To: design office
Subject: kick-off, manure collecting robot for dairy barns

Dairy farmers with solid-floored barns ask us for a battery robot that picks up manure, carries it away and dumps it into a pit. Pushing it along piles it up at crossings. We build to order for single farms, about 50 a year.

**Work**
- Clean at least 1,500 mm wide. The narrowest passage is 1,900 mm, and stall rails leave 800 mm of height.
- Turn round in dead-end alleys 4 m wide.
- Carry 460 kg of slurry and rinse water. Take up at least 40 litres a minute.
- Drive at 8 m/min or more, loaded, on slopes up to 3%.
- Run for one hour at full load between charges.
- Travel and collecting drives: 24 V, 1,050 W in all.
- Cross floor steps of 8 mm.

**Surroundings**
- Slurry, ammonia, straw, twine and daily hosing.
- Cows tread on whatever sticks out near the floor: allow 3 kN.
- It must stop for animals and people. Emergency stops to ISO 13850, within reach at both ends.

**Dock (exists already)**
- Round charging plug, 66 mm, 28.8 V and 25 A, and a water coupler. Both axes are 335 mm above the floor and 826 mm apart. The robot drives onto them nose first.

**Service**
- Empty mass at most 1,150 kg, for a farm trailer.
- Worn parts are changed on the farm with hand tools and a jack. Spares must fit without rework.

**Making and money**
- We are a sheet-metal and welding shop. Our laser and press brake take sheets of 3 × 1.5 m.
- Works cost at most EUR 22,000. Special tooling at most EUR 15,000 for the whole product, so no large forming tools.

---

**1. What the barn asks of the machine**

Loaded, the robot weighs about 1,460 kg. A 3% slope takes 1,460 × 9.81 × 0.03 = 430 N. A nose that slides on the floor with 1.8 kN adds 0.9 kN at a friction of 0.5, and the tyres roll with about 0.4 kN. That makes 1.7 kN before any slurry is pushed. The other cases are a hoof of 3 kN on the scraper and the robot driving into a kerb.

**2. Lifting slurry without a vacuum**

A suction tank is the first idea. At only 0.3 bar of vacuum, a flat floor of 0.94 × 1.40 m carries 39 kN, so the tank must be a round vessel with dished ends, which we can't form. A bucket wheel needs no pressure and tolerates straw. It has ten stainless buckets and turns at 16.7 rpm, so 40 L/min asks only 0.24 L of each.

The wheel pours into a hopper inside it, which falls 29° into the tank. The tank counts as full 24 mm below the hopper's rim. On a 3% slope, nose down, the surface rises 25 mm there, so a hanging flap shuts the inlet against the load.

**3. Emptying under an 800 mm rail**

Tipping a 1.4 m tank by 15° lifts one end by 360 mm, far above the height limit. The tank therefore stays still. Its floor falls 68 mm to a full-width hatch, and an auger of 280 mm diameter and 240 mm pitch moves the load. The auger shares the bucket wheel's shaft, so one motor turns both.

Up to the full mark the tank holds 0.94 × 1.40 × 0.306 = 0.40 m³. Two tanks of 19 L carry the rinse water.

Two 32/20 cylinders at 40 bar open the hatch. With the hatch shut, their lever is 77 mm: 2 × 490 mm² × 4 MPa × 0.077 m = 300 N m. At 60° open the lever is 93 mm. The surplus over the hatch's weight should break dried crust, which has to be tried.

**4. Two wheels and a sliding nose**

A steered four-wheeler of this length can't turn in a 4 m alley. Two driven wheels can turn the robot on the spot. The axle lies 28 mm ahead of the tank's middle, so filling hardly changes the nose load, estimated at 1.8 kN. Front castors would wind up straw. Two wear-steel discs, 140 mm across and ramped 10 mm high, carry the nose instead and hold the scraper at its height.

The power limit gives three equal 350 W motors. Each wheel has a 450:1 planetary and worm reducer: 1.1 N m × 450 × 0.6 = 300 N m. On 460 mm tyres both push with 2 × 300 / 0.23 = 2.6 kN, against the 1.7 kN needed. Speed is 3,000 / 450 × π × 0.46 = 9.6 m/min. Turning on the spot drags the shoes round at a radius of 1.18 m, which needs about 0.9 kN × 1.18 m / 1.517 m × 0.23 m = 161 N m a wheel. The reducer allows 400 N m, and 800 for a short time against a peak of 600.

A loaded wheel carries 6.3 kN. It stands 47 mm outside the outer taper bearing, and a sideways shove can add 3.1 kN at the tyre's foot: 6.3 × 0.047 + 3.1 × 0.23 = 1.0 kN m, or 82 MPa in the 50 mm axle at that bearing.

**5. A scraper that gives way**

A rigid bow 1,700 mm wide would meet every kerb and hoof head-on. The bow is rigid only between two pivots. Sprung wings continue it outward and fold in by 60°.

A hoof 300 mm out on a wing loads the pivot's bushes with 3 kN × 300 / 91.5 = 9.8 kN. Over the tip bar's centre, 405 mm out, it loads them with 13.3 kN. The lower eye is therefore 15 mm S460N, while the rest of the welded bow is S235. The wings yield to pushes from the side. A kerb met straight ahead holds a wing open instead: 2.6 kN at the tip puts 515 N m on its stop.

Seven lengths of one polyurethane lip profile do the scraping. Open slots let them down by 8 mm as they wear. A strip brush follows behind.

**6. Clearance over steps**

The bucket wheel runs 20 mm above the floor, twice the height of the shoes' ramp. Ahead of it a 12 mm keel, with its sole 10 mm up, lifts the nose over crowns.

**7. Tank as chassis, folded hood**

A separate chassis would add mass. Here the 5 mm trough, two 8 mm bulkheads and 10 mm side plates form the frame and carry axles, batteries and bow. It is galvanised after welding.

A moulded hood needs large tools, which the tooling limit rules out. We fold flat facets from 2 mm sheet. The longest, the nose skirt, is 2.96 m flat and fits our 3 m sheet.

**8. One shaft, three supports**

Welding and galvanising won't leave three bearing seats in line. The bush in the tank's front wall and the self-aligning rear bearing set the line. The front bearing sits on a carrier that floats 3.5 mm each way and is bolted last. Greased cassette seals run on their own sleeves, so their lips don't cut the shafts. Only the wall bush rubs on one.

**9. Dock, power and stopping**

Each docking funnel hangs on three rubber mounts. The charging funnel's mouth catches a 66 mm plug up to 21 mm off line sideways and 24 mm in height.

Two 135 Ah batteries in series feed 54 A of motors and 9 A of controls. Three stop buttons work a safety relay that drops two contactors in series. Lidars front and rear see obstacles.

The electronics sit in a gasketed stainless box on the tank's lid. Cables enter through glands from the nose, side bays and tail. None crosses a turning joint so far; the leads of the wing tips' safety edges will. The hatch's oil hoses swing, and the docking leads and water hose give with their funnels.

**10. How it is made**

- Frame, bow, wings: laser-cut plate, some folded, welded and galvanised. Turned bosses carry the collecting shaft's seats, so the welded frame needs no boring if they are masked from the zinc.
- Hood: laser-cut, creased on the brake, welded, painted.
- Collecting gear and tank lid: stainless 304, cut, folded, pressed or turned.
- Hubs, axles, housings, bosses, funnels: turned from bar.
- Water tanks: rotomoulded in a simple two-part mould.
- Bought: motors, reducers, bearings, seals, tyres, cylinders, power pack, pump, lidars, electronics.

**11. Assembly and service**

1. Weld and galvanise the frame.
2. Fit wall bush and seal, bucket wheel, hopper, auger and shafts. Bolt the front carrier last.
3. Fit the collecting drive and the hatch.
4. Fit water tanks, tank lid, dock plate and control box.
5. Build the bow on a bench and pin it on from below.
6. Fit travel drives, axle cartridges and wheels, then batteries.
7. Lower and screw on the three hood sections.

Once the nose hood is off, the bow comes off with four pins and the wings' plugs. Its left forks locate within 0.7 mm a side, the right ones float by 5 mm, and the rear pin holes are slotted, so a spare fits. With the nose hood off, a manhole over the auger, just behind the hopper, gives access to jams.

**12. Check against the brief**

Four changes due before release aren't in the model yet: the safety edges with their leads and plugs, stronger pivot pins, higher funnels, and charging contacts and a hatch switch without brass.

- Cleaning width and passage: met, about 1,700 mm over the open wings, between 1,500 and 1,900.
- Height: met, 726 mm of 800 over the lidar guards.
- Turning: met, a circle of about 3.5 m in 4 m.
- Payload 460 kg: not shown. It takes slurry of 1.06 kg/L, 400 × 1.06 + 38 = 462 kg. Thinner slurry fills the tank first, at 1.00 with 438 kg. The buyer must say which counts, or the tank must hold 22 L more.
- Pick-up of 40 L/min: to be tested; straw decides it.
- Speed and slope: met by the drives, 9.6 m/min with 0.9 kN left for slurry. The full push needs a tyre grip of 2.6 / 12.5 = 0.21 on a wet floor; to be tested.
- One hour: 63 Ah of 135; to be tested on aged batteries.
- Drive power: met, 3 × 350 W. The hatch's 500 W pack comes on top, briefly.
- Steps of 8 mm: met in height on new shoes, with 10 mm ramps. A loaded tyre climbs one with 6.3 kN × 60 mm = 380 N m, plus 100 for the nose's drag, under the peak of 600; its grip is to be tested. Missed on shoes worn by 4 mm, whose ramps are 6 mm high; where there are such steps, shoes must be changed after 2 mm.
- Hoof: to be tested. The lower eye is estimated at 260 MPa with the hoof 300 mm out. Over the tip bar's centre, 405 mm out, this scales to about 350. S355 would leave no margin, so the eye is S460N: 460 / 350 = 1.3. The 20 mm pivot pin bends with 13.3 kN × 10.5 mm = 140 N m, or about 180 MPa. Its 304 yields at about 190, so it must be a stronger stainless steel.
- Kerb: 2.6 kN is the push at rated torque. Peak torque doubles it to 5.2 kN if the tyres grip; the wing's stop must be worked out for that, then tested.
- Slurry, ammonia and hosing: sealed drives and galvanised, stainless or painted steel; to be tested, also for twine round the collecting shaft. Ammonia can crack brass, so the charging contacts' screws, nuts, washers and sleeves and the hatch switch's body must be of another metal.
- Stop buttons: met, in reach at both ends. The tail's lies 255 mm in from its edge. On the nose's shoulders, 720 mm back, the front pair could be reached only from the side, and a 1,900 mm passage leaves 100 mm beside each wing, so nobody can stand there. The pair therefore sits on the nose's front, 100 mm behind its foremost edge and 600 mm above the floor, below the lidar's view. ISO 13850 is still to be verified.
- Stopping for animals and people: missed. Obstacle stops run through the ordinary controller and there is no bumper. This is the weakest point and needs a risk assessment. Before release, pressure-sensitive edges across nose, tail, wheel guards and both wing tips, which run ahead of the nose, must act straight on the safety relay. How far they must give until the robot stands, and whether they then clear the dock and pass along kerbs, has to be worked out and tested.
- Dock: met in spacing, 826 mm, and plug size, with a 68 mm bore. The funnels sit 4 mm low once the nose has settled, and about 9 mm on worn shoes. They must be set 4 mm higher; whether the rubber mounts take up the rest is to be tested.
- Empty mass: met, about 1,000 kg of 1,150.
- Farm service: met for the wing blades in place. Shoe screws are reached from above, so the nose hood must come off. The wall bush comes out only with the collecting shaft drawn; whether hand tools do it has to be tried. A spare bow needs its wings' shims chosen. The works must do that and send them with it.
- Cost and tooling: not costed; quotes must be set against EUR 22,000 and 15,000 before release. The folded hood, one motor type, one blade profile and bought drives serve them.

One trade-off remains. Folding the wings makes the robot hardly narrower, because the wheels stand 1,660 mm wide over their bolts. The tyres have no fenders, and a foot or hoof could get under them, so a guard of 10 mm plate, welded to the frame, stands in front of and behind each. A hoof of 3 kN at its outer end puts 3 kN × 131 mm = 393 N m on its root, which is 180 mm high: 7 MPa when it treads down, 131 MPa when it pushes lengthwise. The guard runs 20 mm above the floor. A step of 8 mm leaves 12 mm of that, or 10 mm while another such step tilts the nose. Whether straw packs in the 11 mm between guard and tyre has to be tested.

design.py (build123d, millimetres) builds the pieces and their assembly, and ends with product, the parts list, where each made piece names the folder of its shop programs. Its other words: bodies: what moves as one, the first standing still; joins: how the copies of a body hold; joints: a tree, each at 0 in the pose drawn; stops: copies that meet at the end of a range; loops: pins that close a linkage; couples: gears, screws, belts and cables; rolls: how it runs on the floor; springs: their two ends; cables: drawn only; order: each copy with the way it comes from, and how far; show: about six seconds of the product at work; along: threaded on before the wire is fixed; carries: the load of its use; yearly: how many are made in a year; spec: the ratings, loads, sizes and flows of such a product; drives: what moves each axis; tools: tool points with their payload. Part 1 of 5:

FILE: design.py
"""Slurry-collecting barn robot: a scraper bow gathers the slurry, a bucket wheel lifts it into the tank, an auger spreads it, a hatch dumps it.

x runs across (+x is the robot's own left), y from the nose to the tail, z up from the floor.
"""
import math
from functools import cache

from build123d import *


SIDES, SIDE_NAMES = (1, -1), ("left", "right")
RELIEF, END_TAP_DEPTH = (3, 1.2), 32  # width and depth of a thread's relief; thread in a shaft's end
CLEAR = {3: 3.4, 4: 4.5, 5: 5.5, 6: 6.6, 8: 9, 10: 11, 12: 13.5, 16: 17.5}  # ISO 273 clearance holes
SEAM = 0.1  # each edge of a welded sheet seam stands back so far

# Hood. A row is (height, y of the centre crease, x of the other creases) on the inside; the angles are those of the facets in plan.
HOOD_T, HOOD_R = 2, 3
HOOD_X, SKIRT_Z, ROOF_Z, RIDGE_X, ROOF_SLOPE = 708, 145, 678, 434, 9
NOSE_ANGLES = (7, 21.5, 51, 80)  # the last facet widens the body behind the wing posts
NOSE_ROWS = [(SKIRT_Z, 2, (302, 496, 593, HOOD_X)), (434, 2, (302, 496, 593, HOOD_X)), (536, 33, (302, 497, 583, 698)),
             (621, 72, (301, 487, 557, 676)), (ROOF_Z, 142, (300, 478, 494, 612))]
TAIL_ANGLES = (7, 20, 55)
TAIL_ROWS = [(SKIRT_Z, 2, (350, 600, HOOD_X)), (434, 2, (350, 600, HOOD_X)), (536, 33, (348, 594, 698)),
             (621, 72, (345, 582, 676)), (ROOF_Z, 142, (335, 540, 612))]
TAIL_Y, NOSE_LENGTH, TAIL_LENGTH, HOOD_GAP = 2545, 1040, 445, 2
MIDDLE_Y0, MIDDLE_Y1, MIDDLE_Z, ARCH_R = NOSE_LENGTH + HOOD_GAP, TAIL_Y - TAIL_LENGTH - HOOD_GAP, 70, 255
RIB_T, RIB_DEPTH, RIB_INSET = 4, 25, 12
ROOF_BAR_X, ROOF_BAR_DEPTH, ROOF_BAR_Y = 92, 22, 170
HAND_HOLE, ANTENNA_HOLE, SWITCH_HOLE = 150, 40, 22.5  # capped holes over isolator and remote control; IEC 60947-5-1 panel hole
NOSE_STOP, TAIL_STOP = (108, 60), (-200, 255)  # a stop button on each side of the nose's front, along and up its facet, and one on the tail's roof
NOSE_SCREWS = [(980, 180), (980, 370)]  # (y, z)
MIDDLE_SCREWS = [(y, z) for y in (1110, 2030) for z in (110, 370)]
TAIL_SCREWS = [(2160, 180), (2160, 370)]
PORT_D, PORT_ALONG, PORT_Z = 158, 114, 340  # docking holes in the second facet
OVAL_W, OVAL_H, OVAL_Z = 78, 48, 386
HANDLE_ALONG, HANDLE_UP, HANDLE_PITCH = 191, 48, 38
HANDLE_PLATE, BAIL_W, BAIL_DROP, BAIL_D, BAIL_AXIS = (96, 62, 2), 114, 36, 8, 6.5
HANDLE_HOLES = [(i * HANDLE_PITCH, j * HANDLE_PITCH / 2) for i in (-1, 0, 1) for j in (-1, 1)]
LIDAR_D, LIDAR_H, LIDAR_Y, LIDAR_Z, LIDAR_SCREW_X = 96, 90, 186, 622, 30
WELL_D, WELL_Y = 104, 150  # the lidar's hole in the hood, drawn forward for its washer
GUARD_Z, GUARD_RIM, GUARD_PLAN, STAND_T = 724, 18, [(73, 112), (97, 195), (97, 262)], 4
GUARD_SCREWS = [(s * 80, 220) for s in SIDES]

# Frame and tank
FRAME_X, FRAME_Z, SIDE_T, SIDE_Z0, SIDE_Z1, WALL_T, DECK_T, DECK_R = 680, 120, 10, 70, 420, 8, 8, 12
FRONT_Y, TANK_LENGTH = 800, 1400
TANK_Y0 = FRONT_Y + WALL_T
TANK_Y1 = TANK_Y0 + TANK_LENGTH
REAR_Y = TANK_Y1 + WALL_T
TANK_X, TANK_T, TANK_R, FLOOR_Z0, FLOOR_Z1, RIM_Z, RIM_T, RIM_W = 470, 5, 10, 170, 102, 512, 8, 36
FULL_Z = 442  # the level probe beside the inlet reports full here, at about 400 litres, 24 below the chute's rim; on a ramp the inlet's flap holds the load
RIM_X, LID_LENGTH = TANK_X + 2 * TANK_T, TANK_LENGTH - 14  # lid and gasket keep clear of the rim's welds
TANK_MID = (TANK_Y0 + TANK_Y1) / 2
GASKET_T, GASKET_SET, LID_T, LID_RIB = 4, 2.8, 3, (860, 25)  # closed-cell foam, squeezed 30%
LID_Z = RIM_Z + RIM_T + GASKET_SET
LID_SCREWS = ([(s * (RIM_X - 21), k * 160) for s in SIDES for k in range(-4, 5)]
              + [(x, s * (TANK_LENGTH / 2 - RIM_W / 2)) for s in SIDES for x in range(-320, 321, 160)])
MANHOLE_Y, MANHOLE, MANHOLE_LAP, PROBE_AT = 1025, (340, 280), 35, (-260, 880)
MANHOLE_SCREWS = [(i * (MANHOLE[0] / 2 + 16), j * (MANHOLE[1] / 2 + 16)) for i in SIDES for j in SIDES]
SLING_D, FRONT_SLING, REAR_SLING, TOW_AT = 36, (295, 598), (400, 560), (620, 135)  # lifting eyes in the bulkheads, towing eyes under the tail
WEB_YS, UPTURN_X, UPTURN_Z = (1340, 1650), TANK_X + TANK_T + DECK_T, 205
CHEEK_X, CHEEK_Z, HORN_Z, RAIL_X, RAIL_Y, RAIL_Z, STAY_Z, STAY_YS, NOSE_DECK_Z = 330, 480, 420, 590, 440, 200, 130, (550, 710), 150
BEAM_Y, BEAM_Z, BEAM, BEAM_WALL, BEAM_R, VENT_X = 280, 180, 60, 6, 9, 560
BEARING_Y, SHROUD_TOP, SHROUD_T = 612, (175, 644), 2
SKID_T, SKID_Z, SKID_SOLE = 12, 14, 50  # its sole runs 10 above the floor and 10 below the bucket wheel
SHROUD_SCREWS = [(y, CHEEK_Z - 25) for y in (670, 765)]
HARNESS_X, HARNESS_Z, FRONT_WINDOW, REAR_WINDOW = 470, 570, (224, 54), (94, 48)  # for cables and hoses
FRONT_WINDOWS, REAR_WINDOWS = [(s * HARNESS_X, HARNESS_Z) for s in SIDES], [(585, 320), (-130, 562), (130, 562)]
LUG_T, LUG_W, LUG_REACH, PIN_D = 10, 40, 45, 16
FORK_PLAY, FORK_FLOAT = 0.7, 5  # a side: the left forks of bow and hatch locate, and the right ones float
LUG_OFFSET, FLOAT_OFFSET = LUG_T + FORK_PLAY, LUG_T + FORK_FLOAT
BOW_LUG_TOP, LEAD_IN, LEAD_IN_ANGLE = 32, 11, 20  # above the pin; the bevel that guides a rail into its fork
BOW_PIN_YS, PIN_FLOAT = (510, 750), 4  # the rear pins stand in slots that give so much each way

# Bow and wings. Along a wing: u from the pivot; v toward the slurry.
PIVOT_X, PIVOT_Y, WING_OPEN, WING_TRAVEL, BOW_ANGLE = 636, 337, 30, 60, 30
WING_HALF, WING_T, WING_Z, WING_ROOT_Z, WING_TIP_Z, WING_LENGTH, WING_KINK = 20, 5, 30, 108, 78, 390, 310
TIP_D, TIP_V, TIP_Z, TIP_L, TIP_MITRE = 30, 5, 22, 51, 20
TOE_W, TOE_T, TOE_RAKE, TOE_TAP = 40, 3, 20, 14  # a lip under the tip scrapes up to the kerb
BLADE_T, BLADE_H, BLADE_TIP, BLADE_HEEL, BLADE_SCREW_Z, BLADE_PITCH = 20, 58, 400, 30, 45, 123
LIP_T, LIP_H, LIP_RAKE = 5, 34, 8  # each blade is relieved from behind to a trailing lip
SETTLE = 4  # drawn before it settles: the tyres flatten so far and the nose sinks as far onto its shoes, which presses the lips on the floor
CLAMP_T, CLAMP_Z0, CLAMP_Z1, CLAMP_END = 3, 18, 70, 31
WING_CLAMP_U, ARM_CLAMP_D = 229, 212
POST_D, POST_TOP = 40, 194
POST_SPIGOT, POST_BORE_Z, PIVOT_D, BUSH_D, SENSOR_Z = 34, 32, 20, 23, 138
POST_ROOM, POST_ROOM_Z, LEAD_D, LEAD_Z = 16, 56, 10, 168  # the room and the hole for the sensor's lead
BOW_T, BOW_X, BOW_SIDE_Y, BOW_BACK_Y, THROAT_X = 8, 700, 440, 805, 250
FOOT_Z, FOOT_T, FOOT_SHOULDER = 20, 15, 30  # the foot bears a hoof of 3 kN on the wing
ARM_START = math.hypot(BLADE_HEEL, WING_HALF + BLADE_T) + 1  # clear of the wing blade's heel
BOW_Z, BOW_TOP_Z = FOOT_Z + FOOT_T, FRAME_Z - BOW_T
THRUST_T, SHIM_T, END_PLAY = 1.5, 1.5, 0.5  # the shim is chosen from 0 to 3 for each welded fork, to leave this play
TUBE_Z0, TUBE_Z1, SET_SCREW_Z = BOW_Z + THRUST_T, BOW_TOP_Z - END_PLAY - SHIM_T - THRUST_T, 66
ROOT_NOTCH = [(32, WING_Z), (26, TUBE_Z0 + 1)]  # (u, z): the wing's root clears the foot
THROAT_Y = PIVOT_Y + (PIVOT_X - THROAT_X) * math.tan(math.radians(BOW_ANGLE))
THROAT_CLAMP_Y = 690
FLAG_Z, FLAG_T, FLAG_R, SPRING_R, SPRING_ANGLE = 96, 12, 88, 78, 165  # angles from the wing's length
SPRING_Z, SPRING_SPAN, SPRING_D, SPRING_WIRE, SPRING_COILS, SPRING_FREE = 74, 380, 28, 4, 66, 312  # pulls with 140 to 330 N
SPRING_POST = 10
SPRING_FITTED = SPRING_SPAN - SPRING_POST
SHOE_AT, SHOE_D, SHOE_RAMP, SHOE_RAMP_H, SHOE_SCREW = (630, 480), 140, 20, 10, 25
SHOE_T = FOOT_Z - SETTLE
BRUSH_W, BRUSH_SCREW_Z, BRUSH_XS, STRIP_XS, STRIP_Z = 1250, 77, (-560, -200, 200, 560), (-600, -400, 0, 400, 600), 45
BRUSH_TRAVEL, BRUSH_WEAR = 25, 12  # the slots' travel; a worn strip moves to a second row of holes so much lower
STRIP_SLOT = 12  # the plastic strip is located by its middle screw, and grows and shrinks in slots at the others

# Bucket wheel and auger
SHAFT_Z, SHAFT_D, SHAFT_Y0, SHAFT_Y1, STUB_Y0, STUB_Y1 = 328, 40, 404, 930, 2085, 2299
# The wheel runs 20 above the floor, and 16 on worn shoes: higher than any step that the shoes climb.
# Ten buckets at 17 rpm bring about 50 litres a minute into the tank from a pool as deep as the blades, and 70 from a full throat.
BUCKETS, BUCKET_W, BUCKET_T, BUCKET_R, DISC_T, RING_T, DISC_Y = 10, 130, 3, 6, 6, 4, 630
WHEEL_R, POUR_R, HEEL_ANGLE, LIP_ANGLE = 302, 215, 20, 10  # the heel trails the pouring edge and the lip leads it: a bucket empties before the top
RING_R, HUB_D, HUB_L, HUB_Y = (213, 233), 80, 80, 626
CHUTE_X, CHUTE_Y, CHUTE_T, CHUTE_NOSE = 146, 641, 3, (124, 37)
CHUTE_Z0, CHUTE_Z1, CHUTE_TOP = SHAFT_Z + 159, SHAFT_Z + 64, SHAFT_Z + 143  # falls 29 degrees
GATE_Y, GATE_Z = 778, RIM_Z - 14  # behind the wheel the chute's sides rise round the flap
FLAP_PIVOT, FLAP_PIN_D, FLAP_T, FLAP_OFFSET, FLAP_EAR, FLAP_PLAY, FLAP_TRAVEL = (790, GATE_Z - 10), 8, 2, 12, 8, 1, 45
CHUTE_Y1, CHUTE_FLANGE_T, CHUTE_FLANGE_W, CHUTE_LIP, INLET_PLAY = TANK_Y0 + GASKET_SET, 4, 40, 8, 3
CHUTE_FALL = (CHUTE_Z0 - CHUTE_Z1) / (CHUTE_Y1 - CHUTE_Y)
CHUTE_SCREWS = [(s * x, z) for s in SIDES for x, z in ((90, 370), (169, 370), (169, 427), (169, 484))]
TUBE_D, TUBE_WALL, AUGER_Y0, AUGER_Y1 = 48.3, 4, 850, 2166
SLEEVE_D, SLEEVE_L, SLEEVE_SOCKET, CROSS_ZS = 60, 95, 12, (22, 57)
TUBE_Y0, TUBE_Y1 = AUGER_Y0 + SLEEVE_L - SLEEVE_SOCKET, AUGER_Y1 - SLEEVE_L + SLEEVE_SOCKET
CROSS_YS = [*[AUGER_Y0 + z for z in CROSS_ZS], *[AUGER_Y1 - z for z in CROSS_ZS]]
FLIGHT_D, FLIGHT_PITCH, FLIGHT_T, FLIGHTS, FLIGHT_Y = 280, 240, 4, 9, 968
SEAL_BOSS_D, SEAL_BOSS_T, BOSS_SPIGOT, BOSS_SPIGOT_L = 160, 36, 56, 6
WALL_BOSS_D, WALL_BOSS_T, WALL_SPIGOT, WALL_SPIGOT_L = 84, 26, 74, 18
# The wall bush and the self-aligning rear bearing give the shaft its line. The front bearing's carrier floats onto that line, and is bolted last.
CARRIER, CARRIER_T, CARRIER_BOLT, CARRIER_FLOAT, CARRIER_WASHER = (270, 190), 8, 10, 3.5, (10.5, 28, 4)
CARRIER_Y, CARRIER_HOLES = BEARING_Y - CARRIER_T, [(i * 108, j * 55) for i in SIDES for j in SIDES]
UCF_D, UCF_PCD, UCF_EAR, UCF_BOLT, UCF_PILOT, UCF_PILOT_L = 145, 120, 9, 12, 100, 10  # UCFC208 piloted flange bearing
COLLECTOR_Y, ARM_PCD, ARM_T, ARM_BUSH_D, ARM_COLLAR = 460, 115, 6, 16, 4

# Travel drives, along the axle counted outward from the side plate's outer face
# The axle lies under the tank's middle, so the nose bears on the floor with about 1.8 kN, empty or full.
AXLE_Y, TYRE_D, TYRE_W, TYRE_X, RIM_D, TREADS = 1480, 460, 125, 696, 280, 16
AXLE_Z, AXLE_X = TYRE_D / 2, FRAME_X + SIDE_T
WHEEL_GUARD_T, WHEEL_GUARD_Z, WHEEL_GUARD_GAP = 10, (24, 250), 11  # stands between the tyre and the edge of the hood's arch
HOUSING_D, HOUSING_FLANGE, HOUSING_PCD, INNER_BEARING, OUTER_BEARING, HOUSING_END = 110, 14, 140, -32, 12, 50
AXLE_D, AXLE_END, HUB_SEAT, HUB_FACE, HUB_END, WHEEL_PCD, COVER_T = 50, -188, 54, 106, 122, 150, 5
TRAVEL_X = 570
TRAVEL, COLLECTOR = (90, 45, 140), (75, 35, 120)  # reducers: centre distance, bore, width over the hollow shaft
STAGE_L, MOTOR_D, MOTOR_L, MOTOR_FLANGE = 70, 110, 200, 12
MOTOR_HOLES, ENCODER_HOLES = [(i * 48, j * 48) for i in SIDES for j in SIDES], [(s * 35, 0) for s in SIDES]
KEYWAYS = {35: (10, 8, 5), 40: (12, 8, 5), 45: (14, 9, 5.5), 50: (14, 9, 5.5)}  # DIN 6885: width, height, depth in the shaft
AXLE_KEYS = [(45, -120, 100), (AXLE_D, 87, 63)]  # shaft diameter, middle, length; the hub has two keys, opposite each other
SHAFT_KEYS = [(35, COLLECTOR_Y - SHAFT_Y0, 80), (SHAFT_D, HUB_Y + HUB_L / 2 - SHAFT_Y0, 56)]

# Hatch, with places as (distance behind the rear bulkhead, height)
HATCH_X, HATCH_Z0, HATCH_Z1, HATCH_T, OUTLET_Z, SEAL_T, SEAL_SET, HATCH_TRAVEL = TANK_X + 38, 82, 222, 6, 205, 6, 4, 60  # foam seal, squeezed 33%
HINGE, RAM_EYE, BARREL_EYE, RAM_X = (LUG_REACH, 252), (135, 212), (LUG_REACH, 565), 285
RAM_LENGTH = math.dist(RAM_EYE, BARREL_EYE)
SWITCH_AT = (-TANK_X - 28, 170)

# Docking, water and supply
FUNNEL_X, FUNNEL_Z, FUNNEL_Y, FUNNEL_D, FUNNEL_FLATS, CHARGE_BORE = 413, 335, 118, 120, 108, 68
DOCK_T, DOCK_SLOT_Z, MOUNT_L, MOUNT_PCD, SHELF_X, WASHER_Y = 5, 520, 20, 92, 70, 120
DOCK_Y = BEAM_Y - BEAM / 2 - DOCK_T
FUNNEL_L = DOCK_Y - MOUNT_L - FUNNEL_Y
DOCK_SCREW_XS = (-500, -200, 200, 500)
HORN_SCREW, HORN_TAP = (CHEEK_X + SIDE_T / 2, HORN_Z - 20), 16
REST_W, REST_Y, REST_Z, REST_PLAY = 34, 130, 245, 3  # the strip under each funnel
JET_Y, JET_Z = 58, 402  # floor nozzle
MAT, BAR_T, BAR_W = (140, 270, 3), 5, 40  # a bar clamps each battery and water tank on a rubber mat
SEAT_PLAY, ROD_SLEEVE = 5, (8, 22, 200)  # sponge sleeves on its two tie rods centre it, and take up its tolerance
PAD, PAD_SET, STOP_Z = (120, 40, 20), 15, UPTURN_Z - 25  # a foam pad on the side plate presses the battery on its stop, and gives 4 either way
BATTERY, BATTERY_R = (172, 345, 280), 8
BATTERY_AT = (FRAME_X - PAD_SET - BATTERY[0] / 2, 1856)  # behind the axle
WATER, WATER_WALL, WATER_CAP, WATER_VENT = (186, 320, 365), 5, (-48, 0), (48, 0)  # 19 litres
WATER_AT = ((UPTURN_X + FRAME_X) / 2, 1018)
ROD_OFF = 4 + SEAT_PLAY
PUMP_AT, VALVES_AT, PACK_AT, REMOTE_AT = (-210, 380), (210, 360), (588, 2115), (-260, 1995)
PUMP_FEET, VALVE_FEET = [(i * 40, j * 48) for i in SIDES for j in SIDES], [(i * 95, 0) for i in SIDES]
PACK_FEET = [(i * 72, j * 45) for i in SIDES for j in SIDES]
TANK_JET, BRUSH_JET = (330, 885), (620, 842)

# Control box, with places counted from its middle
BOX_Y, BOX, BOX_T, BOX_FOOT, BOX_RIM, BOX_RIM_T, BOX_LID_T, PANEL_T, PANEL_GAP = 1650, (600, 460, 103), 2, 10, 30, 5, 3, 4, 6
FOOT_SEAL_T = 1
BOX_Z = LID_Z + LID_T + BOX_FOOT + FOOT_SEAL_T + BOX_T
PANEL_Z = BOX_Z + PANEL_GAP + PANEL_T
BOX_LID_Z = BOX_Z + BOX[2] + BOX_RIM_T + GASKET_SET
BOX_FEET = [(i * 262, j * 192) for i in SIDES for j in SIDES]
BOX_SCREWS = [(x, j * (BOX[1] / 2 + 17)) for x in range(-300, 301, 120) for j in SIDES] + [(i * (BOX[0] / 2 + 17), y) for i in SIDES for y in (-125, 0, 125)]
GLAND_Z = 62
FRONT_GLANDS = {"left stop": 250, "charge plus": 205, "charge minus": 165, "water level": 110, "left wing": 60, "valves": 20, "collector": -20,
                "slurry level": -60, "front lidar": -120, "pump": -180, "right wing": -230, "right stop": -270}
REAR_GLANDS = {"pack plus": 200, "pack minus": 150, "pack coils": 100, "reset": 60, "tail stop": 20, "rear lidar": -100, "hatch": -150,
               "radio": -200, "modem": -250}
SIDE_GLANDS = {"motor": 60, "encoder": 110, "battery": 160}
LEDGE_X, LEDGE_EDGE = 375, 30  # switches and antenna stand on two ledges of the welded rim, so the lid lifts off with nothing on it
LEDGE_HOLES = RESET_AT, ISOLATOR_AT, ANTENNA_AT = (LEDGE_X, BOX[1] / 2), (LEDGE_X, SIDE_GLANDS["battery"]), (-LEDGE_X, BOX[1] / 2)
LEDGE_Z, ISOLATOR_DEPTH = BOX_Z + BOX[2] + BOX_RIM_T, 54
HAND_HOLES = [(LEDGE_X - 30, BOX_Y + ISOLATOR_AT[1] + 28), REMOTE_AT]
UNITS = {  # length, width, height, places on the panel
    "Charge fuse": (70, 36, 34, [(215, -150)]), "Contactor": (50, 50, 56, [(115, -160), (115, -95), (220, -90)]), "Minus bar": (80, 24, 24, [(120, -30)]),
    "Motor driver": (110, 80, 38, [(195, 85), (-195, 85), (-5, -140)]), "Controller": (200, 130, 45, [(0, 65)]),
    "Navigation computer": (130, 80, 48, [(-190, -10)]), "Modem": (60, 50, 25, [(-55, -45)]), "Inertial unit": (36, 40, 22, [(25, -45)]),
    "Converter": (80, 50, 26, [(-160, 175)]), "Control fuse": (70, 36, 34, [(220, 5)]), "Fuse box": (120, 45, 34, [(160, 170)]),
    "Safety relay": (100, 45, 40, [(-15, 170)])}
EAR = 7  # a unit's two screws stand so far from its ends
BOARD, BOARD_AT, BOARD_T, BOARD_R, BOARD_POST = (160, 100), (-165, -122), 1.6, 3, 8
PLUGS = {"supply": (-60, 35), "converter": (-40, 35), "controller": (26, 35), "safety": (-62, -35), "main": (-45, -35), "pump": (-32, -35),
         "valves": (-2, -35), "pack": (40, -35), "charge": (64, -35)}
BOARD_HOLES = [(i * (BOARD[0] / 2 - 5), j * (BOARD[1] / 2 - 5)) for i in (-1, 0, 1) for j in SIDES]

X, Y, Z = Vector(1, 0, 0), Vector(0, 1, 0), Vector(0, 0, 1)
UPRIGHT = (Align.CENTER, Align.CENTER, Align.MIN)
HANGING = (Align.CENTER, Align.CENTER, Align.MAX)


# ---------------------------------------------------------------- modelling aids
def tan(degrees):
    return math.tan(math.radians(degrees))


def polar(r, degrees):
    return r * math.cos(math.radians(degrees)), r * math.sin(math.radians(degrees))


def circle_of(pcd, count, start=0):
    return [polar(pcd / 2, start + k * 360 / count) for k in range(count)]


def around(centre, spots):
    return [(centre[0] + u, centre[1] + v) for u, v in spots]


def both(half):
    """A symmetric outline from its +x half."""
    return [*half, *[(-p[0], *p[1:]) for p in reversed(half) if p[0]]]


def outline(corners, mode=Mode.ADD):
    """A polygon in the open sketch; a third number rounds that corner."""
    flat = [p[:2] for p in corners]
    turn = sum(a[0] * b[1] - a[1] * b[0] for a, b in zip(flat, flat[1:] + flat[:1]))
    face = Face(Wire.make_polygon(flat if turn > 0 else flat[::-1]))
    for p in corners:
        if len(p) > 2:
            face = face.fillet_2d(p[2], [face.vertices().sort_by_distance((*p[:2], 0))[0]])
    add(face, mode=mode)


def holes(d, spots):
    """Round holes in the open sketch."""
    with Locations(*spots):
        Circle(d / 2, mode=Mode.SUBTRACT)


def pierce(plane, d, spots, depth=12):
    """Round holes in the open part, square to the plane and so deep to either side of it."""
    with BuildSketch(plane) as sketch:
        with Locations(*spots):
            Circle(d / 2)
    extrude(sketch.sketch, amount=depth, both=True, mode=Mode.SUBTRACT)


def turn(profile):
    """Revolves corners (radius, z) about Z in the open part."""
    with BuildSketch(Plane.XZ) as sketch:
        outline(profile)
    revolve(sketch.sketch, Axis.Z)


def rod(d, start, end, mode=Mode.ADD):
    """A cylinder from point to point in the open part."""
    start, end = Vector(start), Vector(end)
    add(Solid.make_cylinder(d / 2, (end - start).length, Plane(start, z_dir=end - start)), mode=mode)


def block(low, high, r=0, about=Axis.Z, mode=Mode.ADD):
    """A box between two corners in the open part, with the edges along one axis rounded."""
    solid = Solid.make_box(*(Vector(high) - Vector(low)), Plane(low))
    add(solid.fillet(r, solid.edges().filter_by(about)) if r else solid, mode=mode)


def fold(t, r, grow, *panels, gap=0):
    """Folded sheet in the open part. Panels are given by their sharp corners on one face of the sheet, whose thickness grows
    toward `grow` on the first; each hangs on an earlier one by a bend of inner radius r. Free edges stand back by gap."""
    def key(*points):
        return tuple(round(c, 3) for p in points for c in p)

    def edges(panel):
        return list(zip(panel, panel[1:] + panel[:1]))

    def normal(panel):
        return sum(((a - panel[0]).cross(b - panel[0]) for a, b in edges(panel)), Vector()).normalized()

    laid, owner, bent = [], {}, set()
    for panel in ([Vector(*p) for p in panel] for panel in panels):
        if any(key(a, b) in owner for a, b in edges(panel)) or not laid and normal(panel).dot(Vector(grow)) < 0:
            panel.reverse()
        laid.append(panel)
        bent.update(next(((key(a, b), key(b, a)) for a, b in edges(panel) if key(b, a) in owner), ()))
        owner |= {key(a, b): normal(panel) for a, b in edges(panel)}
    tangents = {}
    for panel in laid:
        n, lines = normal(panel), []
        for a, b in edges(panel):
            way, other = (b - a).normalized(), owner[key(b, a)] if key(b, a) in bent else None
            hollow = other is not None and n.cross(other).dot(way) < 0
            back = gap if other is None else (r + t * hollow) * tan(n.get_angle(other) / 2)
            lines.append((a + n.cross(way) * back, way, other, hollow, key(a, b), key(b, a)))
        corners = [q + w * ((p - q).dot(n.cross(v)) / w.dot(n.cross(v))) for (p, v, *_), (q, w, *_) in zip(lines[-1:] + lines, lines)]
        extrude(Face(Wire.make_polygon(corners)), amount=t, dir=n)
        for (start, end), (_, way, other, hollow, own, twin) in zip(edges(corners), lines):
            tangents[own] = (start, end)
            if other is not None and twin in tangents:
                a = start + way * max(0, (tangents[twin][1] - start).dot(way))
                b = end + way * min(0, (tangents[twin][0] - end).dot(way))
                axis = Axis(a + n * (r + t if hollow else -r), n.cross(other))
                revolve(Face(Wire.make_polygon([a, b, b + n * t, a + n * t])), axis, n.get_angle(other))


def strip(points, way, start, end):
    """Panels of a sheet whose section runs through the points, from start to end along a direction."""
    points = [Vector(*p) for p in points]
    return [[a + way * start, b + way * start, b + way * end, a + way * end] for a, b in zip(points, points[1:])]


def across(y):
    """Plane at y with coordinates (x, z); what is built on it grows toward the nose."""
    return Plane.XZ.offset(-y)


def along(x):
    """Plane at x with coordinates (y, z); what is built on it grows toward +x."""
    return Plane.YZ.offset(x)


def level(z):
    return Plane.XY.offset(z)


def facing(point, way, x_dir=None):
    """A place whose z points along way."""
    way = Vector(way)
    return Plane(point, x_dir=x_dir or (Y if abs(way.X) > 0.7 else X - way * (way.X / way.dot(way))), z_dir=way).location


def spots_on(place, spots, z=0, flip=False):
    """Places at (u, v) and height z on a plane or place; flipped, they face the other way."""
    place = place.location if isinstance(place, Plane) else place
    return [place * Location((u, v, z), (180 * flip, 0, 0)) for u, v in spots]


# ---------------------------------------------------------------- hood
def roof_z(x):
    return ROOF_Z - max(abs(x) - RIDGE_X, 0) * tan(ROOF_SLOPE)


def hood_rings(rows, angles, length):
    """The corners of each row of an end section, from the centre crease to the open end. The top row lies in the roof."""
    rings = []
    for z, y, xs in rows:
        ring = [Vector(0, y, z)]
        for x, angle in zip(xs, angles):
            ring.append(Vector(x, ring[-1].Y + (x - ring[-1].X) * tan(angle), z))
        rings.append([*ring, Vector(xs[-1], length, z)])
    for k, (low, high) in enumerate(zip(rings[-2], rings[-1])):
        if high.X > RIDGE_X:
            under, over = roof_z(low.X) - low.Z, high.Z - roof_z(high.X)
            rings[-1][k] = low + (high - low) * (under / (under + over))
    return rings


def ridge_corner(rings):
    """Where the roof's bend meets the top band."""
    a, b = [p for p in rings[-1] if p.X < RIDGE_X][-1], next(p for p in rings[-2] if p.X > RIDGE_X)
    way = b - [p for p in rings[-2] if p.X < RIDGE_X][-1]
    return a + way * ((RIDGE_X - a.X) / way.X)


NOSE = hood_rings(NOSE_ROWS, NOSE_ANGLES, NOSE_LENGTH)
TAIL = hood_rings(TAIL_ROWS, TAIL_ANGLES, TAIL_LENGTH)
SECTION = [(ring[-1].X, ring[-1].Z) for ring in NOSE[1:]] + [(RIDGE_X, ROOF_Z)]


def mirrored(panel):
    return [Vector(-p.X, p.Y, p.Z) for p in panel]


def facet(rings, row, column, side=1):
    """The plane of a facet's inside: from its lower inner corner, x level and to the right as seen from outside, z outward."""
    a, b, c = (Vector(side * p.X, p.Y, p.Z) for p in (rings[row][column], rings[row][column + 1], rings[row + 1][column]))
    return Plane(a, x_dir=(b - a) * side, z_dir=(b - a).cross(c - a) * side)


def fold_band(rings, row):
    """One row of facets, folded at its upright creases."""
    low, high, half = rings[row], rings[row + 1], []
    for k in range(len(low) - 1):
        ridge = [ridge_corner(rings)] if high is rings[-1] and high[k].X < RIDGE_X < high[k + 1].X else []
        half.append([low[k], low[k + 1], high[k + 1], *ridge, high[k]])
    fold(HOOD_T, HOOD_R, -Y, *half, *map(mirrored, half), gap=SEAM)


def top_band(rings):
    with BuildPart() as band:
        fold_band(rings, 3)
        low, high = rings[3][0], rings[4][0]
        slope = Plane(low, x_dir=X, z_dir=X.cross(high - low))
        stretch = (high - low).length / (high.Y - low.Y)
        with BuildSketch(slope):
            with Locations((0, (WELL_Y - low.Y) * stretch)):
                Ellipse(WELL_D / 2, WELL_D / 2 * stretch)
        extrude(amount=20, both=True, mode=Mode.SUBTRACT)
    return band.part


def on_roof(x, y):
    """A place on the roof's outside."""
    lean = math.copysign(tan(ROOF_SLOPE), x) * (abs(x) > RIDGE_X)
    return facing((x, y, roof_z(x)), (lean, 0, 1)) * Pos(0, 0, HOOD_T)


NOSE_STOPS = [facet(NOSE, 2, 1, s).location * Pos(s * NOSE_STOP[0], NOSE_STOP[1], HOOD_T) for s in SIDES]


def roof(rings, stops):
    ridge, top = ridge_corner(rings), rings[-1]
    end = Vector(RIDGE_X, top[-1].Y, ROOF_Z)
    flat = [*[p for p in top if p.X < RIDGE_X], ridge, end]
    slope = [ridge, *[p for p in top if p.X > RIDGE_X], end]
    with BuildPart() as sheet:
        fold(HOOD_T, HOOD_R, Z, flat + mirrored(flat[:0:-1]), slope, mirrored(slope), gap=SEAM)
        with BuildSketch(level(ROOF_Z)):
            with Locations((0, LIDAR_Y - WELL_D / 2)):
                SlotCenterToCenter(WELL_D, WELL_D, rotation=90)
        extrude(amount=HOOD_T, mode=Mode.SUBTRACT)
        pierce(level(ROOF_Z), CLEAR[6], GUARD_SCREWS)
        for stop in stops:
            pierce(Plane(stop), SWITCH_HOLE, [(0, 0)])
    return sheet.part


def plain_band(rings, row):
    with BuildPart() as band:
        fold_band(rings, row)
    return band.part


def handle_place(side):
    return facet(NOSE, 1, 0, side).location * Pos(side * HANDLE_ALONG, HANDLE_UP, HOOD_T)


def beam_end(side):
    """On the skirt's inside, where the nose beam's axis meets it."""
    run = (BEAM_Y - NOSE[0][3].Y) / math.sin(math.radians(NOSE_ANGLES[3]))
    return facet(NOSE, 0, 3, side).location * Pos(side * run, BEAM_Z - SKIRT_Z)


def make_nose_skirt():
    with BuildPart() as skirt:
        fold_band(NOSE, 0)
        for side in SIDES:
            pierce(facet(NOSE, 0, 1, side), PORT_D, [(side * PORT_ALONG, PORT_Z - SKIRT_Z)])
            pierce(along(side * HOOD_X), CLEAR[8], NOSE_SCREWS)
            pierce(Plane(beam_end(side)), CLEAR[8], [(0, 0)])
            with BuildSketch(facet(NOSE, 0, 0, side)):
                with Locations((side * (OVAL_W - OVAL_H) / 4, OVAL_Z - SKIRT_Z)):
                    SlotOverall((OVAL_W + OVAL_H) / 2, OVAL_H)
            extrude(amount=10, both=True, mode=Mode.SUBTRACT)
    return skirt.part


def make_nose_lower_band():
    with BuildPart() as band:
        fold_band(NOSE, 1)
        for side in SIDES:
            pierce(Plane(handle_place(side)), CLEAR[5], HANDLE_HOLES)
    return band.part


def make_nose_upper_band():
    with BuildPart() as band:
        fold_band(NOSE, 2)
        for stop in NOSE_STOPS:
            pierce(Plane(stop), SWITCH_HOLE, [(0, 0)])
    return band.part


def make_nose_top_band():
    return top_band(NOSE)


def make_nose_roof():
    return roof(NOSE, [])


def make_tail_skirt():
    with BuildPart() as skirt:
        fold_band(TAIL, 0)
        for side in SIDES:
            pierce(along(side * HOOD_X), CLEAR[8], [(TAIL_Y - y, z) for y, z in TAIL_SCREWS])
    return skirt.part


def make_tail_lower_band():
    return plain_band(TAIL, 1)


def make_tail_upper_band():
    return plain_band(TAIL, 2)


def make_tail_top_band():
    return top_band(TAIL)


def make_tail_roof():
    return roof(TAIL, [on_roof(*TAIL_STOP)])


def make_middle_hood():
    """The roof between nose and tail; its two sides are welded on."""
    with BuildPart() as hood:
        fold(HOOD_T, HOOD_R, Z, *strip([(x, 0, z) for x, z in both(SECTION[-2:])], Y, MIDDLE_Y0, MIDDLE_Y1), gap=SEAM)
        pierce(level(ROOF_Z), HAND_HOLE, HAND_HOLES)
        pierce(level(ROOF_Z), ANTENNA_HOLE, around((0, BOX_Y), [ANTENNA_AT]))
    return hood.part


def hood_side(side):
    section = [(side * x, 0, z) for x, z in [(HOOD_X, MIDDLE_Z), *SECTION[:-1]]]
    with BuildPart() as sheet:
        fold(HOOD_T, HOOD_R, X * side, *strip(section, Y, MIDDLE_Y0, MIDDLE_Y1), gap=SEAM)
        with BuildSketch(Plane.YZ):  # wheel arch
            with Locations((AXLE_Y, AXLE_Z - ARCH_R)):
                SlotCenterToCenter(2 * ARCH_R, 2 * ARCH_R, rotation=90)
        extrude(amount=side * (HOOD_X + 10), mode=Mode.SUBTRACT)
        pierce(along(side * HOOD_X), CLEAR[8], MIDDLE_SCREWS)
    return sheet.part


def make_left_hood_side():
    return hood_side(1)


def make_right_hood_side():
    return hood_side(-1)


def make_roof_cap():
    """A bought rubber cap, pulled off by its tab."""
    r = HAND_HOLE / 2
    with BuildPart() as cap:
        turn([(0, 4), (r - 4, 4), (r - 4, -5), (r, -5), (r + 1, -HOOD_T), (r, -HOOD_T), (r, 0), (r + 7, 0), (r + 7, 2), (r - 2, 7, 4), (0, 7)])
        block((-15, r, 2), (15, r + 22, 5), 6)
    return cap.part


def make_roof_grommet():
    r, bore = ANTENNA_HOLE / 2, ANTENNA_D / 2
    with BuildPart() as trim:
        turn([(bore, -4), (r + 1, -4), (r + 1, -HOOD_T), (r, -HOOD_T), (r, 0), (r + 5, 0), (r + 5, 2), (bore, 5)])
    return trim.part


def make_hood_rib():
    foot = (SECTION[0][0] - 1, SECTION[0][1] + 10)
    outer = [foot, *[(x - SEAM, z - SEAM, HOOD_R + 1) for x, z in SECTION[1:]]]
    inner = [(x - RIB_DEPTH, z - RIB_DEPTH * k / 3, 30) for k, (x, z) in enumerate(SECTION[1:-1], 1)]
    with BuildPart() as rib:
        with BuildSketch():
            outline(both(outer))
            outline(both([(foot[0] - RIB_DEPTH, foot[1]), *inner, (RIDGE_X, ROOF_Z - RIB_DEPTH, 30)]), Mode.SUBTRACT)
        extrude(amount=RIB_T)
    return rib.part


RIB_YS = (NOSE_LENGTH - RIB_INSET, MIDDLE_Y0 + RIB_INSET + RIB_T, MIDDLE_Y1 - RIB_INSET, TAIL_Y - TAIL_LENGTH + RIB_INSET + RIB_T)  # their rear faces


def roof_bar(front, rear, taper=0):
    """A flat on edge under the roof, up to a rib."""
    with BuildPart() as bar:
        with BuildSketch():
            outline([(front, 0), (front + taper, -ROOF_BAR_DEPTH), (rear - RIB_T, -ROOF_BAR_DEPTH), (rear - RIB_T, 0)])
        extrude(amount=RIB_T / 2, both=True)
    return bar.part


def make_nose_bar():
    return roof_bar(ROOF_BAR_Y, RIB_YS[0], 12)


def make_middle_bar():
    return roof_bar(*RIB_YS[1:3])


def make_guard_roof():
    top = [Vector(x, y, GUARD_Z) for x, y in both(GUARD_PLAN)]
    rims = [[a, b, b - Z * GUARD_RIM, a - Z * GUARD_RIM] for a, b in zip(top, top[1:] + top[:1]) if min(a.Y, b.Y) < GUARD_PLAN[-1][1]]
    with BuildPart() as guard:
        fold(HOOD_T, HOOD_T, Z, top, *rims, gap=0.3)
    return guard.part


def make_guard_stand():
    (x, back), z, toe = GUARD_PLAN[-1], ROOF_Z + HOOD_T, GUARD_SCREWS[0][1] - 14
    with BuildPart() as stand:
        fold(STAND_T, STAND_T, Z, *strip([(0, toe, z), (0, back - 4, z), (0, back - 4, GUARD_Z)], X, HOOD_T - x, x - HOOD_T))
        pierce(level(z), WELL_D + 2, [(0, LIDAR_Y)])
        pierce(level(z), CLEAR[6], GUARD_SCREWS)
    return stand.part


def make_handle_plate():
    with BuildPart() as plate:
        with BuildSketch():
            RectangleRounded(*HANDLE_PLATE[:2], 6)
            holes(CLEAR[5], HANDLE_HOLES)
        extrude(amount=HANDLE_PLATE[2])
        rod(BAIL_D + 4, (-HANDLE_PLATE[0] / 2 + 1, 0, BAIL_AXIS), (HANDLE_PLATE[0] / 2 - 1, 0, BAIL_AXIS))
        rod(BAIL_D + 0.4, (-BAIL_W, 0, BAIL_AXIS), (BAIL_W, 0, BAIL_AXIS), Mode.SUBTRACT)
    return plate.part


def make_handle_bail():
    with BuildPart() as bail:
        with BuildLine() as path:
            FilletPolyline(*[(i * BAIL_W / 2, -j * BAIL_DROP) for i, j in ((1, 0), (1, 1), (-1, 1), (-1, 0))], radius=9, close=True)
        with BuildSketch(Plane.YZ):
            Circle(BAIL_D / 2)
        sweep(path=path.wire())
    return bail.part


def make_lidar():
    r = LIDAR_D / 2
    with BuildPart() as lidar:
        turn([(0, 0), (r, 0), (r, 46), (r - 2, 48), (r - 2, 80), (r, 81), (r, LIDAR_H, 3), (0, LIDAR_H)])
        pierce(Plane.XY, 6, [(s * LIDAR_SCREW_X, 0) for s in SIDES], 12)
        rod(14, (0, 0, 0), (0, 0, -16))  # M12 socket
    return lidar.part


# ---------------------------------------------------------------- frame and tank
def make_tank_trough():
    def edge(x, front, rear):
        return [(x, TANK_Y0 + 1.5 * SEAM, front), (x, TANK_Y1, rear)]  # the sloping floor's underside leads its top

    walls = [edge(s * TANK_X, FLOOR_Z0, FLOOR_Z1) + edge(s * TANK_X, RIM_Z, RIM_Z)[::-1] for s in SIDES]
    with BuildPart() as trough:
        fold(TANK_T, TANK_R, -Z, edge(TANK_X, FLOOR_Z0, FLOOR_Z1) + edge(-TANK_X, FLOOR_Z0, FLOOR_Z1)[::-1], *walls, gap=SEAM)
    return trough.part


INLET_X, INLET_SILL = CHUTE_X + CHUTE_T + INLET_PLAY, CHUTE_Z1 - CHUTE_T - INLET_PLAY


def make_front_bulkhead():
    with BuildPart() as wall:
        with BuildSketch():
            outline(both([(AXLE_X, FRAME_Z), (AXLE_X, SIDE_Z1), (630, 612, 20), (180, 645, 20)]))
            holes(WALL_SPIGOT + 0.3, [(0, SHAFT_Z)])
            holes(8, CHUTE_SCREWS)
            holes(SLING_D, both([FRONT_SLING]))
            outline(both([(INLET_X, INLET_SILL, 3), (INLET_X, RIM_Z - 10, 3)]), Mode.SUBTRACT)
            with Locations(*FRONT_WINDOWS):
                SlotOverall(*FRONT_WINDOW, mode=Mode.SUBTRACT)
        extrude(amount=WALL_T)
    return wall.part


SHELF_SCREWS = [(s * 45, 570) for s in SIDES]


def make_rear_bulkhead():
    with BuildPart() as wall:
        with BuildSketch():
            outline(both([(HATCH_X + 10, HATCH_Z0 - 2), (HATCH_X + 50, FRAME_Z - 10), (AXLE_X, FRAME_Z - 10), (AXLE_X, SIDE_Z1), (620, 600, 20)]))
            outline(both([(TANK_X - 1, FLOOR_Z1, TANK_R), (TANK_X - 1, OUTLET_Z, TANK_R)]), Mode.SUBTRACT)
            holes(BOSS_SPIGOT + 0.3, [(0, SHAFT_Z)])
            holes(SLING_D, both([REAR_SLING]))
            holes(12, [SWITCH_AT])
            holes(8, SHELF_SCREWS)
            with Locations(*REAR_WINDOWS):
                SlotOverall(*REAR_WINDOW, mode=Mode.SUBTRACT)
        extrude(amount=WALL_T)
    return wall.part


def grommet(length, width):
    """Bought edge trim round a window of a bulkhead."""
    with BuildPart() as trim:
        for z, high, grow in ((-2, 2, 8), (0, WALL_T, 0), (WALL_T, 2, 2)):
            with BuildSketch(level(z)):
                SlotOverall(length + grow, width + grow)
                SlotOverall(length - 6, width - 6, mode=Mode.SUBTRACT)
            extrude(amount=high)
    return trim.part


def make_side_plate():
    with BuildPart() as plate:
        with BuildSketch():
            outline([(TANK_Y0, FRAME_Z + 2), (900, FRAME_Z + 2), (960, SIDE_Z0, 20), (2080, SIDE_Z0, 20), (2140, FRAME_Z - 10),
                     (TANK_Y1, FRAME_Z - 10), (TANK_Y1, SIDE_Z1), (TANK_Y0, SIDE_Z1)])
            holes(HOUSING_D + 0.6, [(AXLE_Y, AXLE_Z)])
            holes(CLEAR[12], around((AXLE_Y, AXLE_Z), circle_of(HOUSING_PCD, 6)))
        extrude(amount=SIDE_T)
    return plate.part


def make_wheel_guard():
    """Keeps feet and hooves from under a tyre; one stands in front of it and one behind."""
    (low, high), out = WHEEL_GUARD_Z, TYRE_X + TYRE_W
    with BuildPart() as guard:
        with BuildSketch(Plane.XZ):
            outline([(AXLE_X, low), (out, low, 15), (out, high, 15), (AXLE_X, high)])
        extrude(amount=WHEEL_GUARD_T / 2, both=True)
    return guard.part


def tie_rods(side):
    """Rods of a water tank and of a battery."""
    return [[(side * x, y + s * (size[1] / 2 + ROD_OFF)) for s in SIDES] for (x, y), size in ((WATER_AT, WATER), (BATTERY_AT, BATTERY))]


def side_deck(side):
    """The floor of a side bay; its inner edge is turned up against the trough."""
    x = side * (TANK_X + TANK_T)
    with BuildPart() as deck:
        fold(DECK_T, DECK_R, Z, *strip([(side * FRAME_X, 0, FRAME_Z), (x, 0, FRAME_Z), (x, 0, UPTURN_Z)], Y, TANK_Y0, TANK_Y1))
        pierce(level(FRAME_Z), 8, sum(tie_rods(side), []) + (around(PACK_AT, PACK_FEET) if side > 0 else []))
        pierce(level(FRAME_Z), CLEAR[12], [(side * BRUSH_JET[0], BRUSH_JET[1])])
        pierce(level(FRAME_Z), 20, [(side * x, y) for x, y in ((655, 835), (560, 1260), (560, 2190))])  # drains
    return deck.part


def make_left_deck():
    return side_deck(1)


def make_right_deck():
    return side_deck(-1)


def make_battery_stop():
    """A ledge, welded to the deck's upturn beside a battery."""
    with BuildPart() as stop:
        with BuildSketch():
            Rectangle(BATTERY_AT[0] - BATTERY[0] / 2 - UPTURN_X, BATTERY[1] - 45, align=(Align.MIN, Align.CENTER))
        extrude(amount=DECK_T)
    return stop.part


def make_bay_web():
    x, z = TANK_X + TANK_T, FRAME_Z + DECK_T
    with BuildPart() as web:
        with BuildSketch():
            outline([(x + 25, z), (FRAME_X - 15, z), (FRAME_X, z + 15), (FRAME_X, SIDE_Z1 - 10), (x, SIDE_Z1 - 10),
                     (x, UPTURN_Z + 10), (x + 25, UPTURN_Z + 10, 8)])
            holes(100, [(590, 280)])
        extrude(amount=WALL_T)
    return web.part


def make_tank_rim():
    with BuildPart() as rim:
        with BuildSketch():
            Rectangle(2 * RIM_X, TANK_LENGTH)
            RectangleRounded(2 * (RIM_X - RIM_W), TANK_LENGTH - 2 * RIM_W, 15, mode=Mode.SUBTRACT)
            holes(8, LID_SCREWS)
        extrude(amount=RIM_T)
    return rim.part


def make_tank_gasket():
    with BuildPart() as gasket:
        with BuildSketch():
            RectangleRounded(2 * RIM_X, LID_LENGTH, 5)
            RectangleRounded(2 * (RIM_X - RIM_W), TANK_LENGTH - 2 * RIM_W, 15, mode=Mode.SUBTRACT)
            holes(CLEAR[8], LID_SCREWS)
        extrude(amount=GASKET_T)
    return gasket.part


def make_tank_lid():
    with BuildPart() as lid:
        with BuildSketch():
            RectangleRounded(2 * RIM_X, LID_LENGTH, 5)
            holes(CLEAR[8], LID_SCREWS)
            holes(CLEAR[12], around((0, -TANK_MID), both([TANK_JET])))
            holes(SWITCH_HOLE, around((0, -TANK_MID), [PROBE_AT]))
            holes(CLEAR[8], around((0, MANHOLE_Y - TANK_MID), MANHOLE_SCREWS))
            with Locations((0, MANHOLE_Y - TANK_MID)):
                RectangleRounded(*MANHOLE, 30, mode=Mode.SUBTRACT)
        extrude(amount=LID_T)
    return lid.part


def manhole_sheet(t, opening):
    with BuildPart() as sheet:
        with BuildSketch():
            RectangleRounded(MANHOLE[0] + 2 * MANHOLE_LAP, MANHOLE[1] + 2 * MANHOLE_LAP, 20)
            holes(CLEAR[8], MANHOLE_SCREWS)
            if opening:
                RectangleRounded(*MANHOLE, 30, mode=Mode.SUBTRACT)
        extrude(amount=t)
    return sheet.part


def make_manhole_cover():
    return manhole_sheet(LID_T, opening=False)


def make_manhole_gasket():
    return manhole_sheet(GASKET_T, opening=True)


def make_level_probe():
    with BuildPart() as probe:
        turn([(0, FULL_Z - 5 - LID_TOP), (6, FULL_Z - 5 - LID_TOP), (6, -14), (11, -14), (11, 0), (16, 0), (16, 22, 3), (0, 22)])
    return probe.part


def make_lid_rib():
    """Under the lid, beneath the control box's feet."""
    length, depth = LID_RIB
    with BuildPart() as rib:
        with BuildSketch():
            outline(both([(length / 2, 0), (length / 2 - depth / 2, -depth)]))
        extrude(amount=RIB_T / 2, both=True)
    return rib.part


def make_cheek():
    """Its horn stands on the nose beam and backs the dock plate beside the funnel."""
    front, nose, top = BEAM_Y + BEAM / 2, BEAM_Y - BEAM / 2, BEAM_Z + BEAM / 2
    with BuildPart() as cheek:
        with BuildSketch():
            outline([(front, NOSE_DECK_Z - 10), (front + 40, FRAME_Z), (FRONT_Y, FRAME_Z), (FRONT_Y, CHEEK_Z), (BEARING_Y - 15, CHEEK_Z, 10),
                     (545, 270, 40), (370, 270, 40), (nose + 40, HORN_Z, 10), (nose, HORN_Z), (nose, top), (front, top)])
            holes(8, SHROUD_SCREWS)
        extrude(amount=SIDE_T)
        rod(6, (nose, HORN_SCREW[1], SIDE_T / 2), (nose + HORN_TAP, HORN_SCREW[1], SIDE_T / 2), Mode.SUBTRACT)
    return cheek.part


SHROUD = [(CHEEK_X + SIDE_T, CHEEK_Z + 5), SHROUD_TOP]

def make_bearing_plate():
    with BuildPart() as plate:
        with BuildSketch():
            outline(both([(CHEEK_X, NOSE_DECK_Z - 10), (CHEEK_X, SHROUD[0][1] + 8), (SHROUD_TOP[0] - 1, SHROUD_TOP[1], 10)]))
            holes(BOSS_SPIGOT + 2 * CARRIER_FLOAT, [(0, SHAFT_Z)])
            holes(CARRIER_BOLT, around((0, SHAFT_Z), CARRIER_HOLES))
        extrude(amount=SIDE_T)
    return plate.part


def make_bearing_carrier():
    """The front seal boss is welded on it. Its wide holes let it follow the shaft, wherever welding and galvanising have left the bearing plate."""
    with BuildPart() as carrier:
        with BuildSketch():
            RectangleRounded(*CARRIER, 20)
            holes(BOSS_SPIGOT + 0.3, [(0, 0)])
            holes(CARRIER_BOLT + 2 * CARRIER_FLOAT, CARRIER_HOLES)
        extrude(amount=CARRIER_T)
    return carrier.part


def make_wheel_skid():
    """A ramped keel ahead of the bucket wheel: a crown or a high edge lifts the nose by it, and a stone is turned aside."""
    front = BEAM_Y - 10
    with BuildPart() as skid:
        with BuildSketch():
            outline([(front, NOSE_DECK_Z), (front, NOSE_DECK_Z - 10), (BEARING_Y - SKID_SOLE, SKID_Z, 80), (BEARING_Y, SKID_Z, 15), (BEARING_Y, NOSE_DECK_Z)])
        extrude(amount=SKID_T / 2, both=True)
    return skid.part


ARM_Y = COLLECTOR_Y - COLLECTOR[2] / 2 + 5  # the collector reducer's front face
ARM_FEET = [(s * 45, ARM_Y - 40) for s in SIDES]


def make_nose_deck():
    with BuildPart() as deck:
        with BuildSketch():
            outline(both([(CHEEK_X, BEAM_Y + BEAM / 2), (CHEEK_X, BEARING_Y)]))
            holes(8, ARM_FEET)
            holes(6, around(PUMP_AT, PUMP_FEET) + around(VALVES_AT, VALVE_FEET))
            holes(20, [(x, BEARING_Y - 25) for x in (-290, -60, 60, 290)])  # drains
        extrude(amount=DECK_T)
    return deck.part


BEAM_X = beam_end(1).position.X - WALL_T / math.sin(math.radians(NOSE_ANGLES[3]))


def make_nose_beam():
    """Square tube, mitred to the skirt's taper."""
    slant = tan(90 - NOSE_ANGLES[3])
    with BuildPart() as beam:
        with BuildSketch(Plane.YZ):
            RectangleRounded(BEAM, BEAM, BEAM_R)
            RectangleRounded(BEAM - 2 * BEAM_WALL, BEAM - 2 * BEAM_WALL, BEAM_R - BEAM_WALL, mode=Mode.SUBTRACT)
        extrude(amount=HOOD_X, both=True)
        with BuildSketch():
            outline(both([(BEAM_X - BEAM * slant, -BEAM), (BEAM_X + BEAM * slant, BEAM)]))
        extrude(amount=BEAM, both=True, mode=Mode.INTERSECT)
        pierce(across(-BEAM / 2), 6, [(x, 0) for x in DOCK_SCREW_XS], BEAM_WALL + 1)
        pierce(level(-BEAM / 2), 12, [(s * VENT_X, 0) for s in SIDES], BEAM_WALL + 1)  # vents for galvanising
    return beam.part


def make_beam_cap():
    with BuildPart() as cap:
        with BuildSketch():
            RectangleRounded(BEAM + 4, BEAM + 8, 6)
            holes(8, [(0, 0)])
        extrude(amount=WALL_T)
    return cap.part


def make_bow_rail():
    """The nose's weight passes from its lower edge into the bow's top; the front pin drags the bow, and both hold it up."""
    d, z = CLEAR[PIN_D], FRAME_Z + LUG_REACH
    with BuildPart() as rail:
        with BuildSketch():
            outline([(RAIL_Y, FRAME_Z), (FRONT_Y, FRAME_Z), (FRONT_Y, RAIL_Z + 100), (600, RAIL_Z, 40), (RAIL_Y, RAIL_Z, 10)])
            holes(d, [(BOW_PIN_YS[0], z)])
            with Locations((BOW_PIN_YS[1], z)):
                SlotCenterToCenter(2 * PIN_FLOAT, d, mode=Mode.SUBTRACT)
        extrude(amount=SIDE_T)
    return rail.part


def make_rail_stay():
    """Ties a bow rail to its cheek."""
    with BuildPart() as stay:
        with BuildSketch():
            Rectangle(RAIL_X - CHEEK_X - SIDE_T, STAY_YS[1] - STAY_YS[0])
        extrude(amount=DECK_T)
    return stay.part


def make_lug():
    with BuildPart() as lug:
        with BuildSketch():
            Circle(LUG_W / 2)
            Rectangle(LUG_W, LUG_REACH, align=(Align.CENTER, Align.MAX))
            holes(PIN_D + 0.5, [(0, 0)])
        extrude(amount=LUG_T / 2, both=True)
    return lug.part


def make_bow_lug():
    """Its bevel faces the rail."""
    with BuildPart() as lug:
        with BuildSketch():
            outline(both([(LUG_W / 2, -LUG_REACH), (LUG_W / 2, BOW_LUG_TOP, 8)]))
            holes(PIN_D + 0.5, [(0, 0)])
        extrude(amount=LUG_T / 2, both=True)
        split(bisect_by=Plane((0, BOW_LUG_TOP - LEAD_IN, -LUG_T / 2), z_dir=(0, -tan(LEAD_IN_ANGLE), 1)))
    return lug.part


PIN_GRIP, LONG_GRIP = (2 * offset + LUG_T + FORK_PLAY for offset in (LUG_OFFSET, FLOAT_OFFSET))
CLIP_D, CLIP_GROOVE = 12, 1.35


def clevis_pin(grip):
    """With the groove of a DIN 6799 clip, size 12."""
    r, root, groove, end = PIN_D / 2, CLIP_D / 2, -grip - CLIP_GROOVE, -grip - 5.5
    with BuildPart() as pin:
        turn([(0, 4), (11, 4), (12, 3), (12, 0), (r, 0), (r, -grip), (root, -grip), (root, groove), (r, groove), (r, end + 1), (r - 1, end), (0, end)])
    return pin.part


def make_pin():
    return clevis_pin(PIN_GRIP)


def make_long_pin():
    return clevis_pin(LONG_GRIP)


def boss(length):
    """A weld-on boss, tapped M8 through."""
    with BuildPart() as part:
        turn([(4, 0), (15, 0), (15, length - 1), (14, length), (4, length)])
    return part.part


def make_hood_boss():
    return boss(HOOD_X - AXLE_X)


def make_box_foot():
    return boss(BOX_FOOT)


def make_shroud():
    section = [(x, 0, z) for x, z in both([(SHROUD[0][0], SHROUD_SCREWS[0][1] - 20), *SHROUD])]
    with BuildPart() as shroud:
        fold(SHROUD_T, SHROUD_T, X, *strip(section, Y, BEARING_Y, FRONT_Y - 1))
        for side in SIDES:
            pierce(along(side * SHROUD[0][0]), CLEAR[8], SHROUD_SCREWS)
        pierce(Plane(BUCKET_JET), CLEAR[12], [(0, 0)])
    return shroud.part


BUCKET_JET = facing(((SHROUD[0][0] + SHROUD_TOP[0]) / 2, DISC_Y + DISC_T + BUCKET_W / 2, (SHROUD[0][1] + SHROUD_TOP[1]) / 2),
                    (SHROUD[0][1] - SHROUD_TOP[1], 0, SHROUD_TOP[0] - SHROUD[0][0]), Y)


def on_chute(x, y):
    """A point of the chute's floor."""
    return x, y, CHUTE_Z0 - CHUTE_FALL * (y - CHUTE_Y)


def make_chute():
    """A hopper inside the bucket wheel. Its lip passes through a flange, welded all round and sealed to the tank,
    so that its floor can fall below the slurry's level."""
    wide, end = CHUTE_Y + CHUTE_NOSE[1], CHUTE_Y1 + CHUTE_FLANGE_T + CHUTE_LIP
    plan = both([(CHUTE_NOSE[0], CHUTE_Y), (CHUTE_X, wide), (CHUTE_X, end)])
    rim = [(end, GATE_Z), (GATE_Y, GATE_Z), (GATE_Y, CHUTE_TOP), (wide + 2, CHUTE_TOP)]
    sides = [[on_chute(x, wide), on_chute(x, end), *[(x, y, z) for y, z in rim]] for x in (CHUTE_X, -CHUTE_X)]
    with BuildPart() as chute:
        fold(CHUTE_T, CHUTE_T, -Z, [on_chute(*p) for p in plan], *sides, gap=SEAM)
        pierce(Plane.YZ, FLAP_PIN_D + 0.2, [FLAP_PIVOT], CHUTE_X + CHUTE_T)
    return chute.part


def make_inlet_flap():
    """Hangs behind its pin, so its weight shuts it on the chute's floor. A head of 10 mm in the chute opens it; the tank's load only presses it shut."""
    (pin_y, pin_z), x = FLAP_PIVOT, CHUTE_X - FLAP_PLAY - FLAP_T
    y, top = pin_y + FLAP_OFFSET, pin_z + FLAP_EAR
    foot = on_chute(0, y)[2] + 0.02
    ear = [(y, foot + 4), (y, top), (pin_y - FLAP_EAR, top), (pin_y - FLAP_EAR, pin_z - FLAP_EAR), (y - 10, foot + 14)]
    with BuildPart() as flap:
        fold(FLAP_T, FLAP_T, Y, [(u, y, z) for u, z in both([(x - 3, foot), (x, foot + 4), (x, top)])], *[[(s * x, *p) for p in ear] for s in SIDES])
        pierce(Plane.YZ, FLAP_PIN_D + 0.5, [FLAP_PIVOT], CHUTE_X)
    return flap.part


def make_flap_pin():
    """Welded flush into both sides of the chute."""
    with BuildPart() as pin:
        Cylinder(FLAP_PIN_D / 2, 2 * (CHUTE_X + CHUTE_T))
    return pin.part
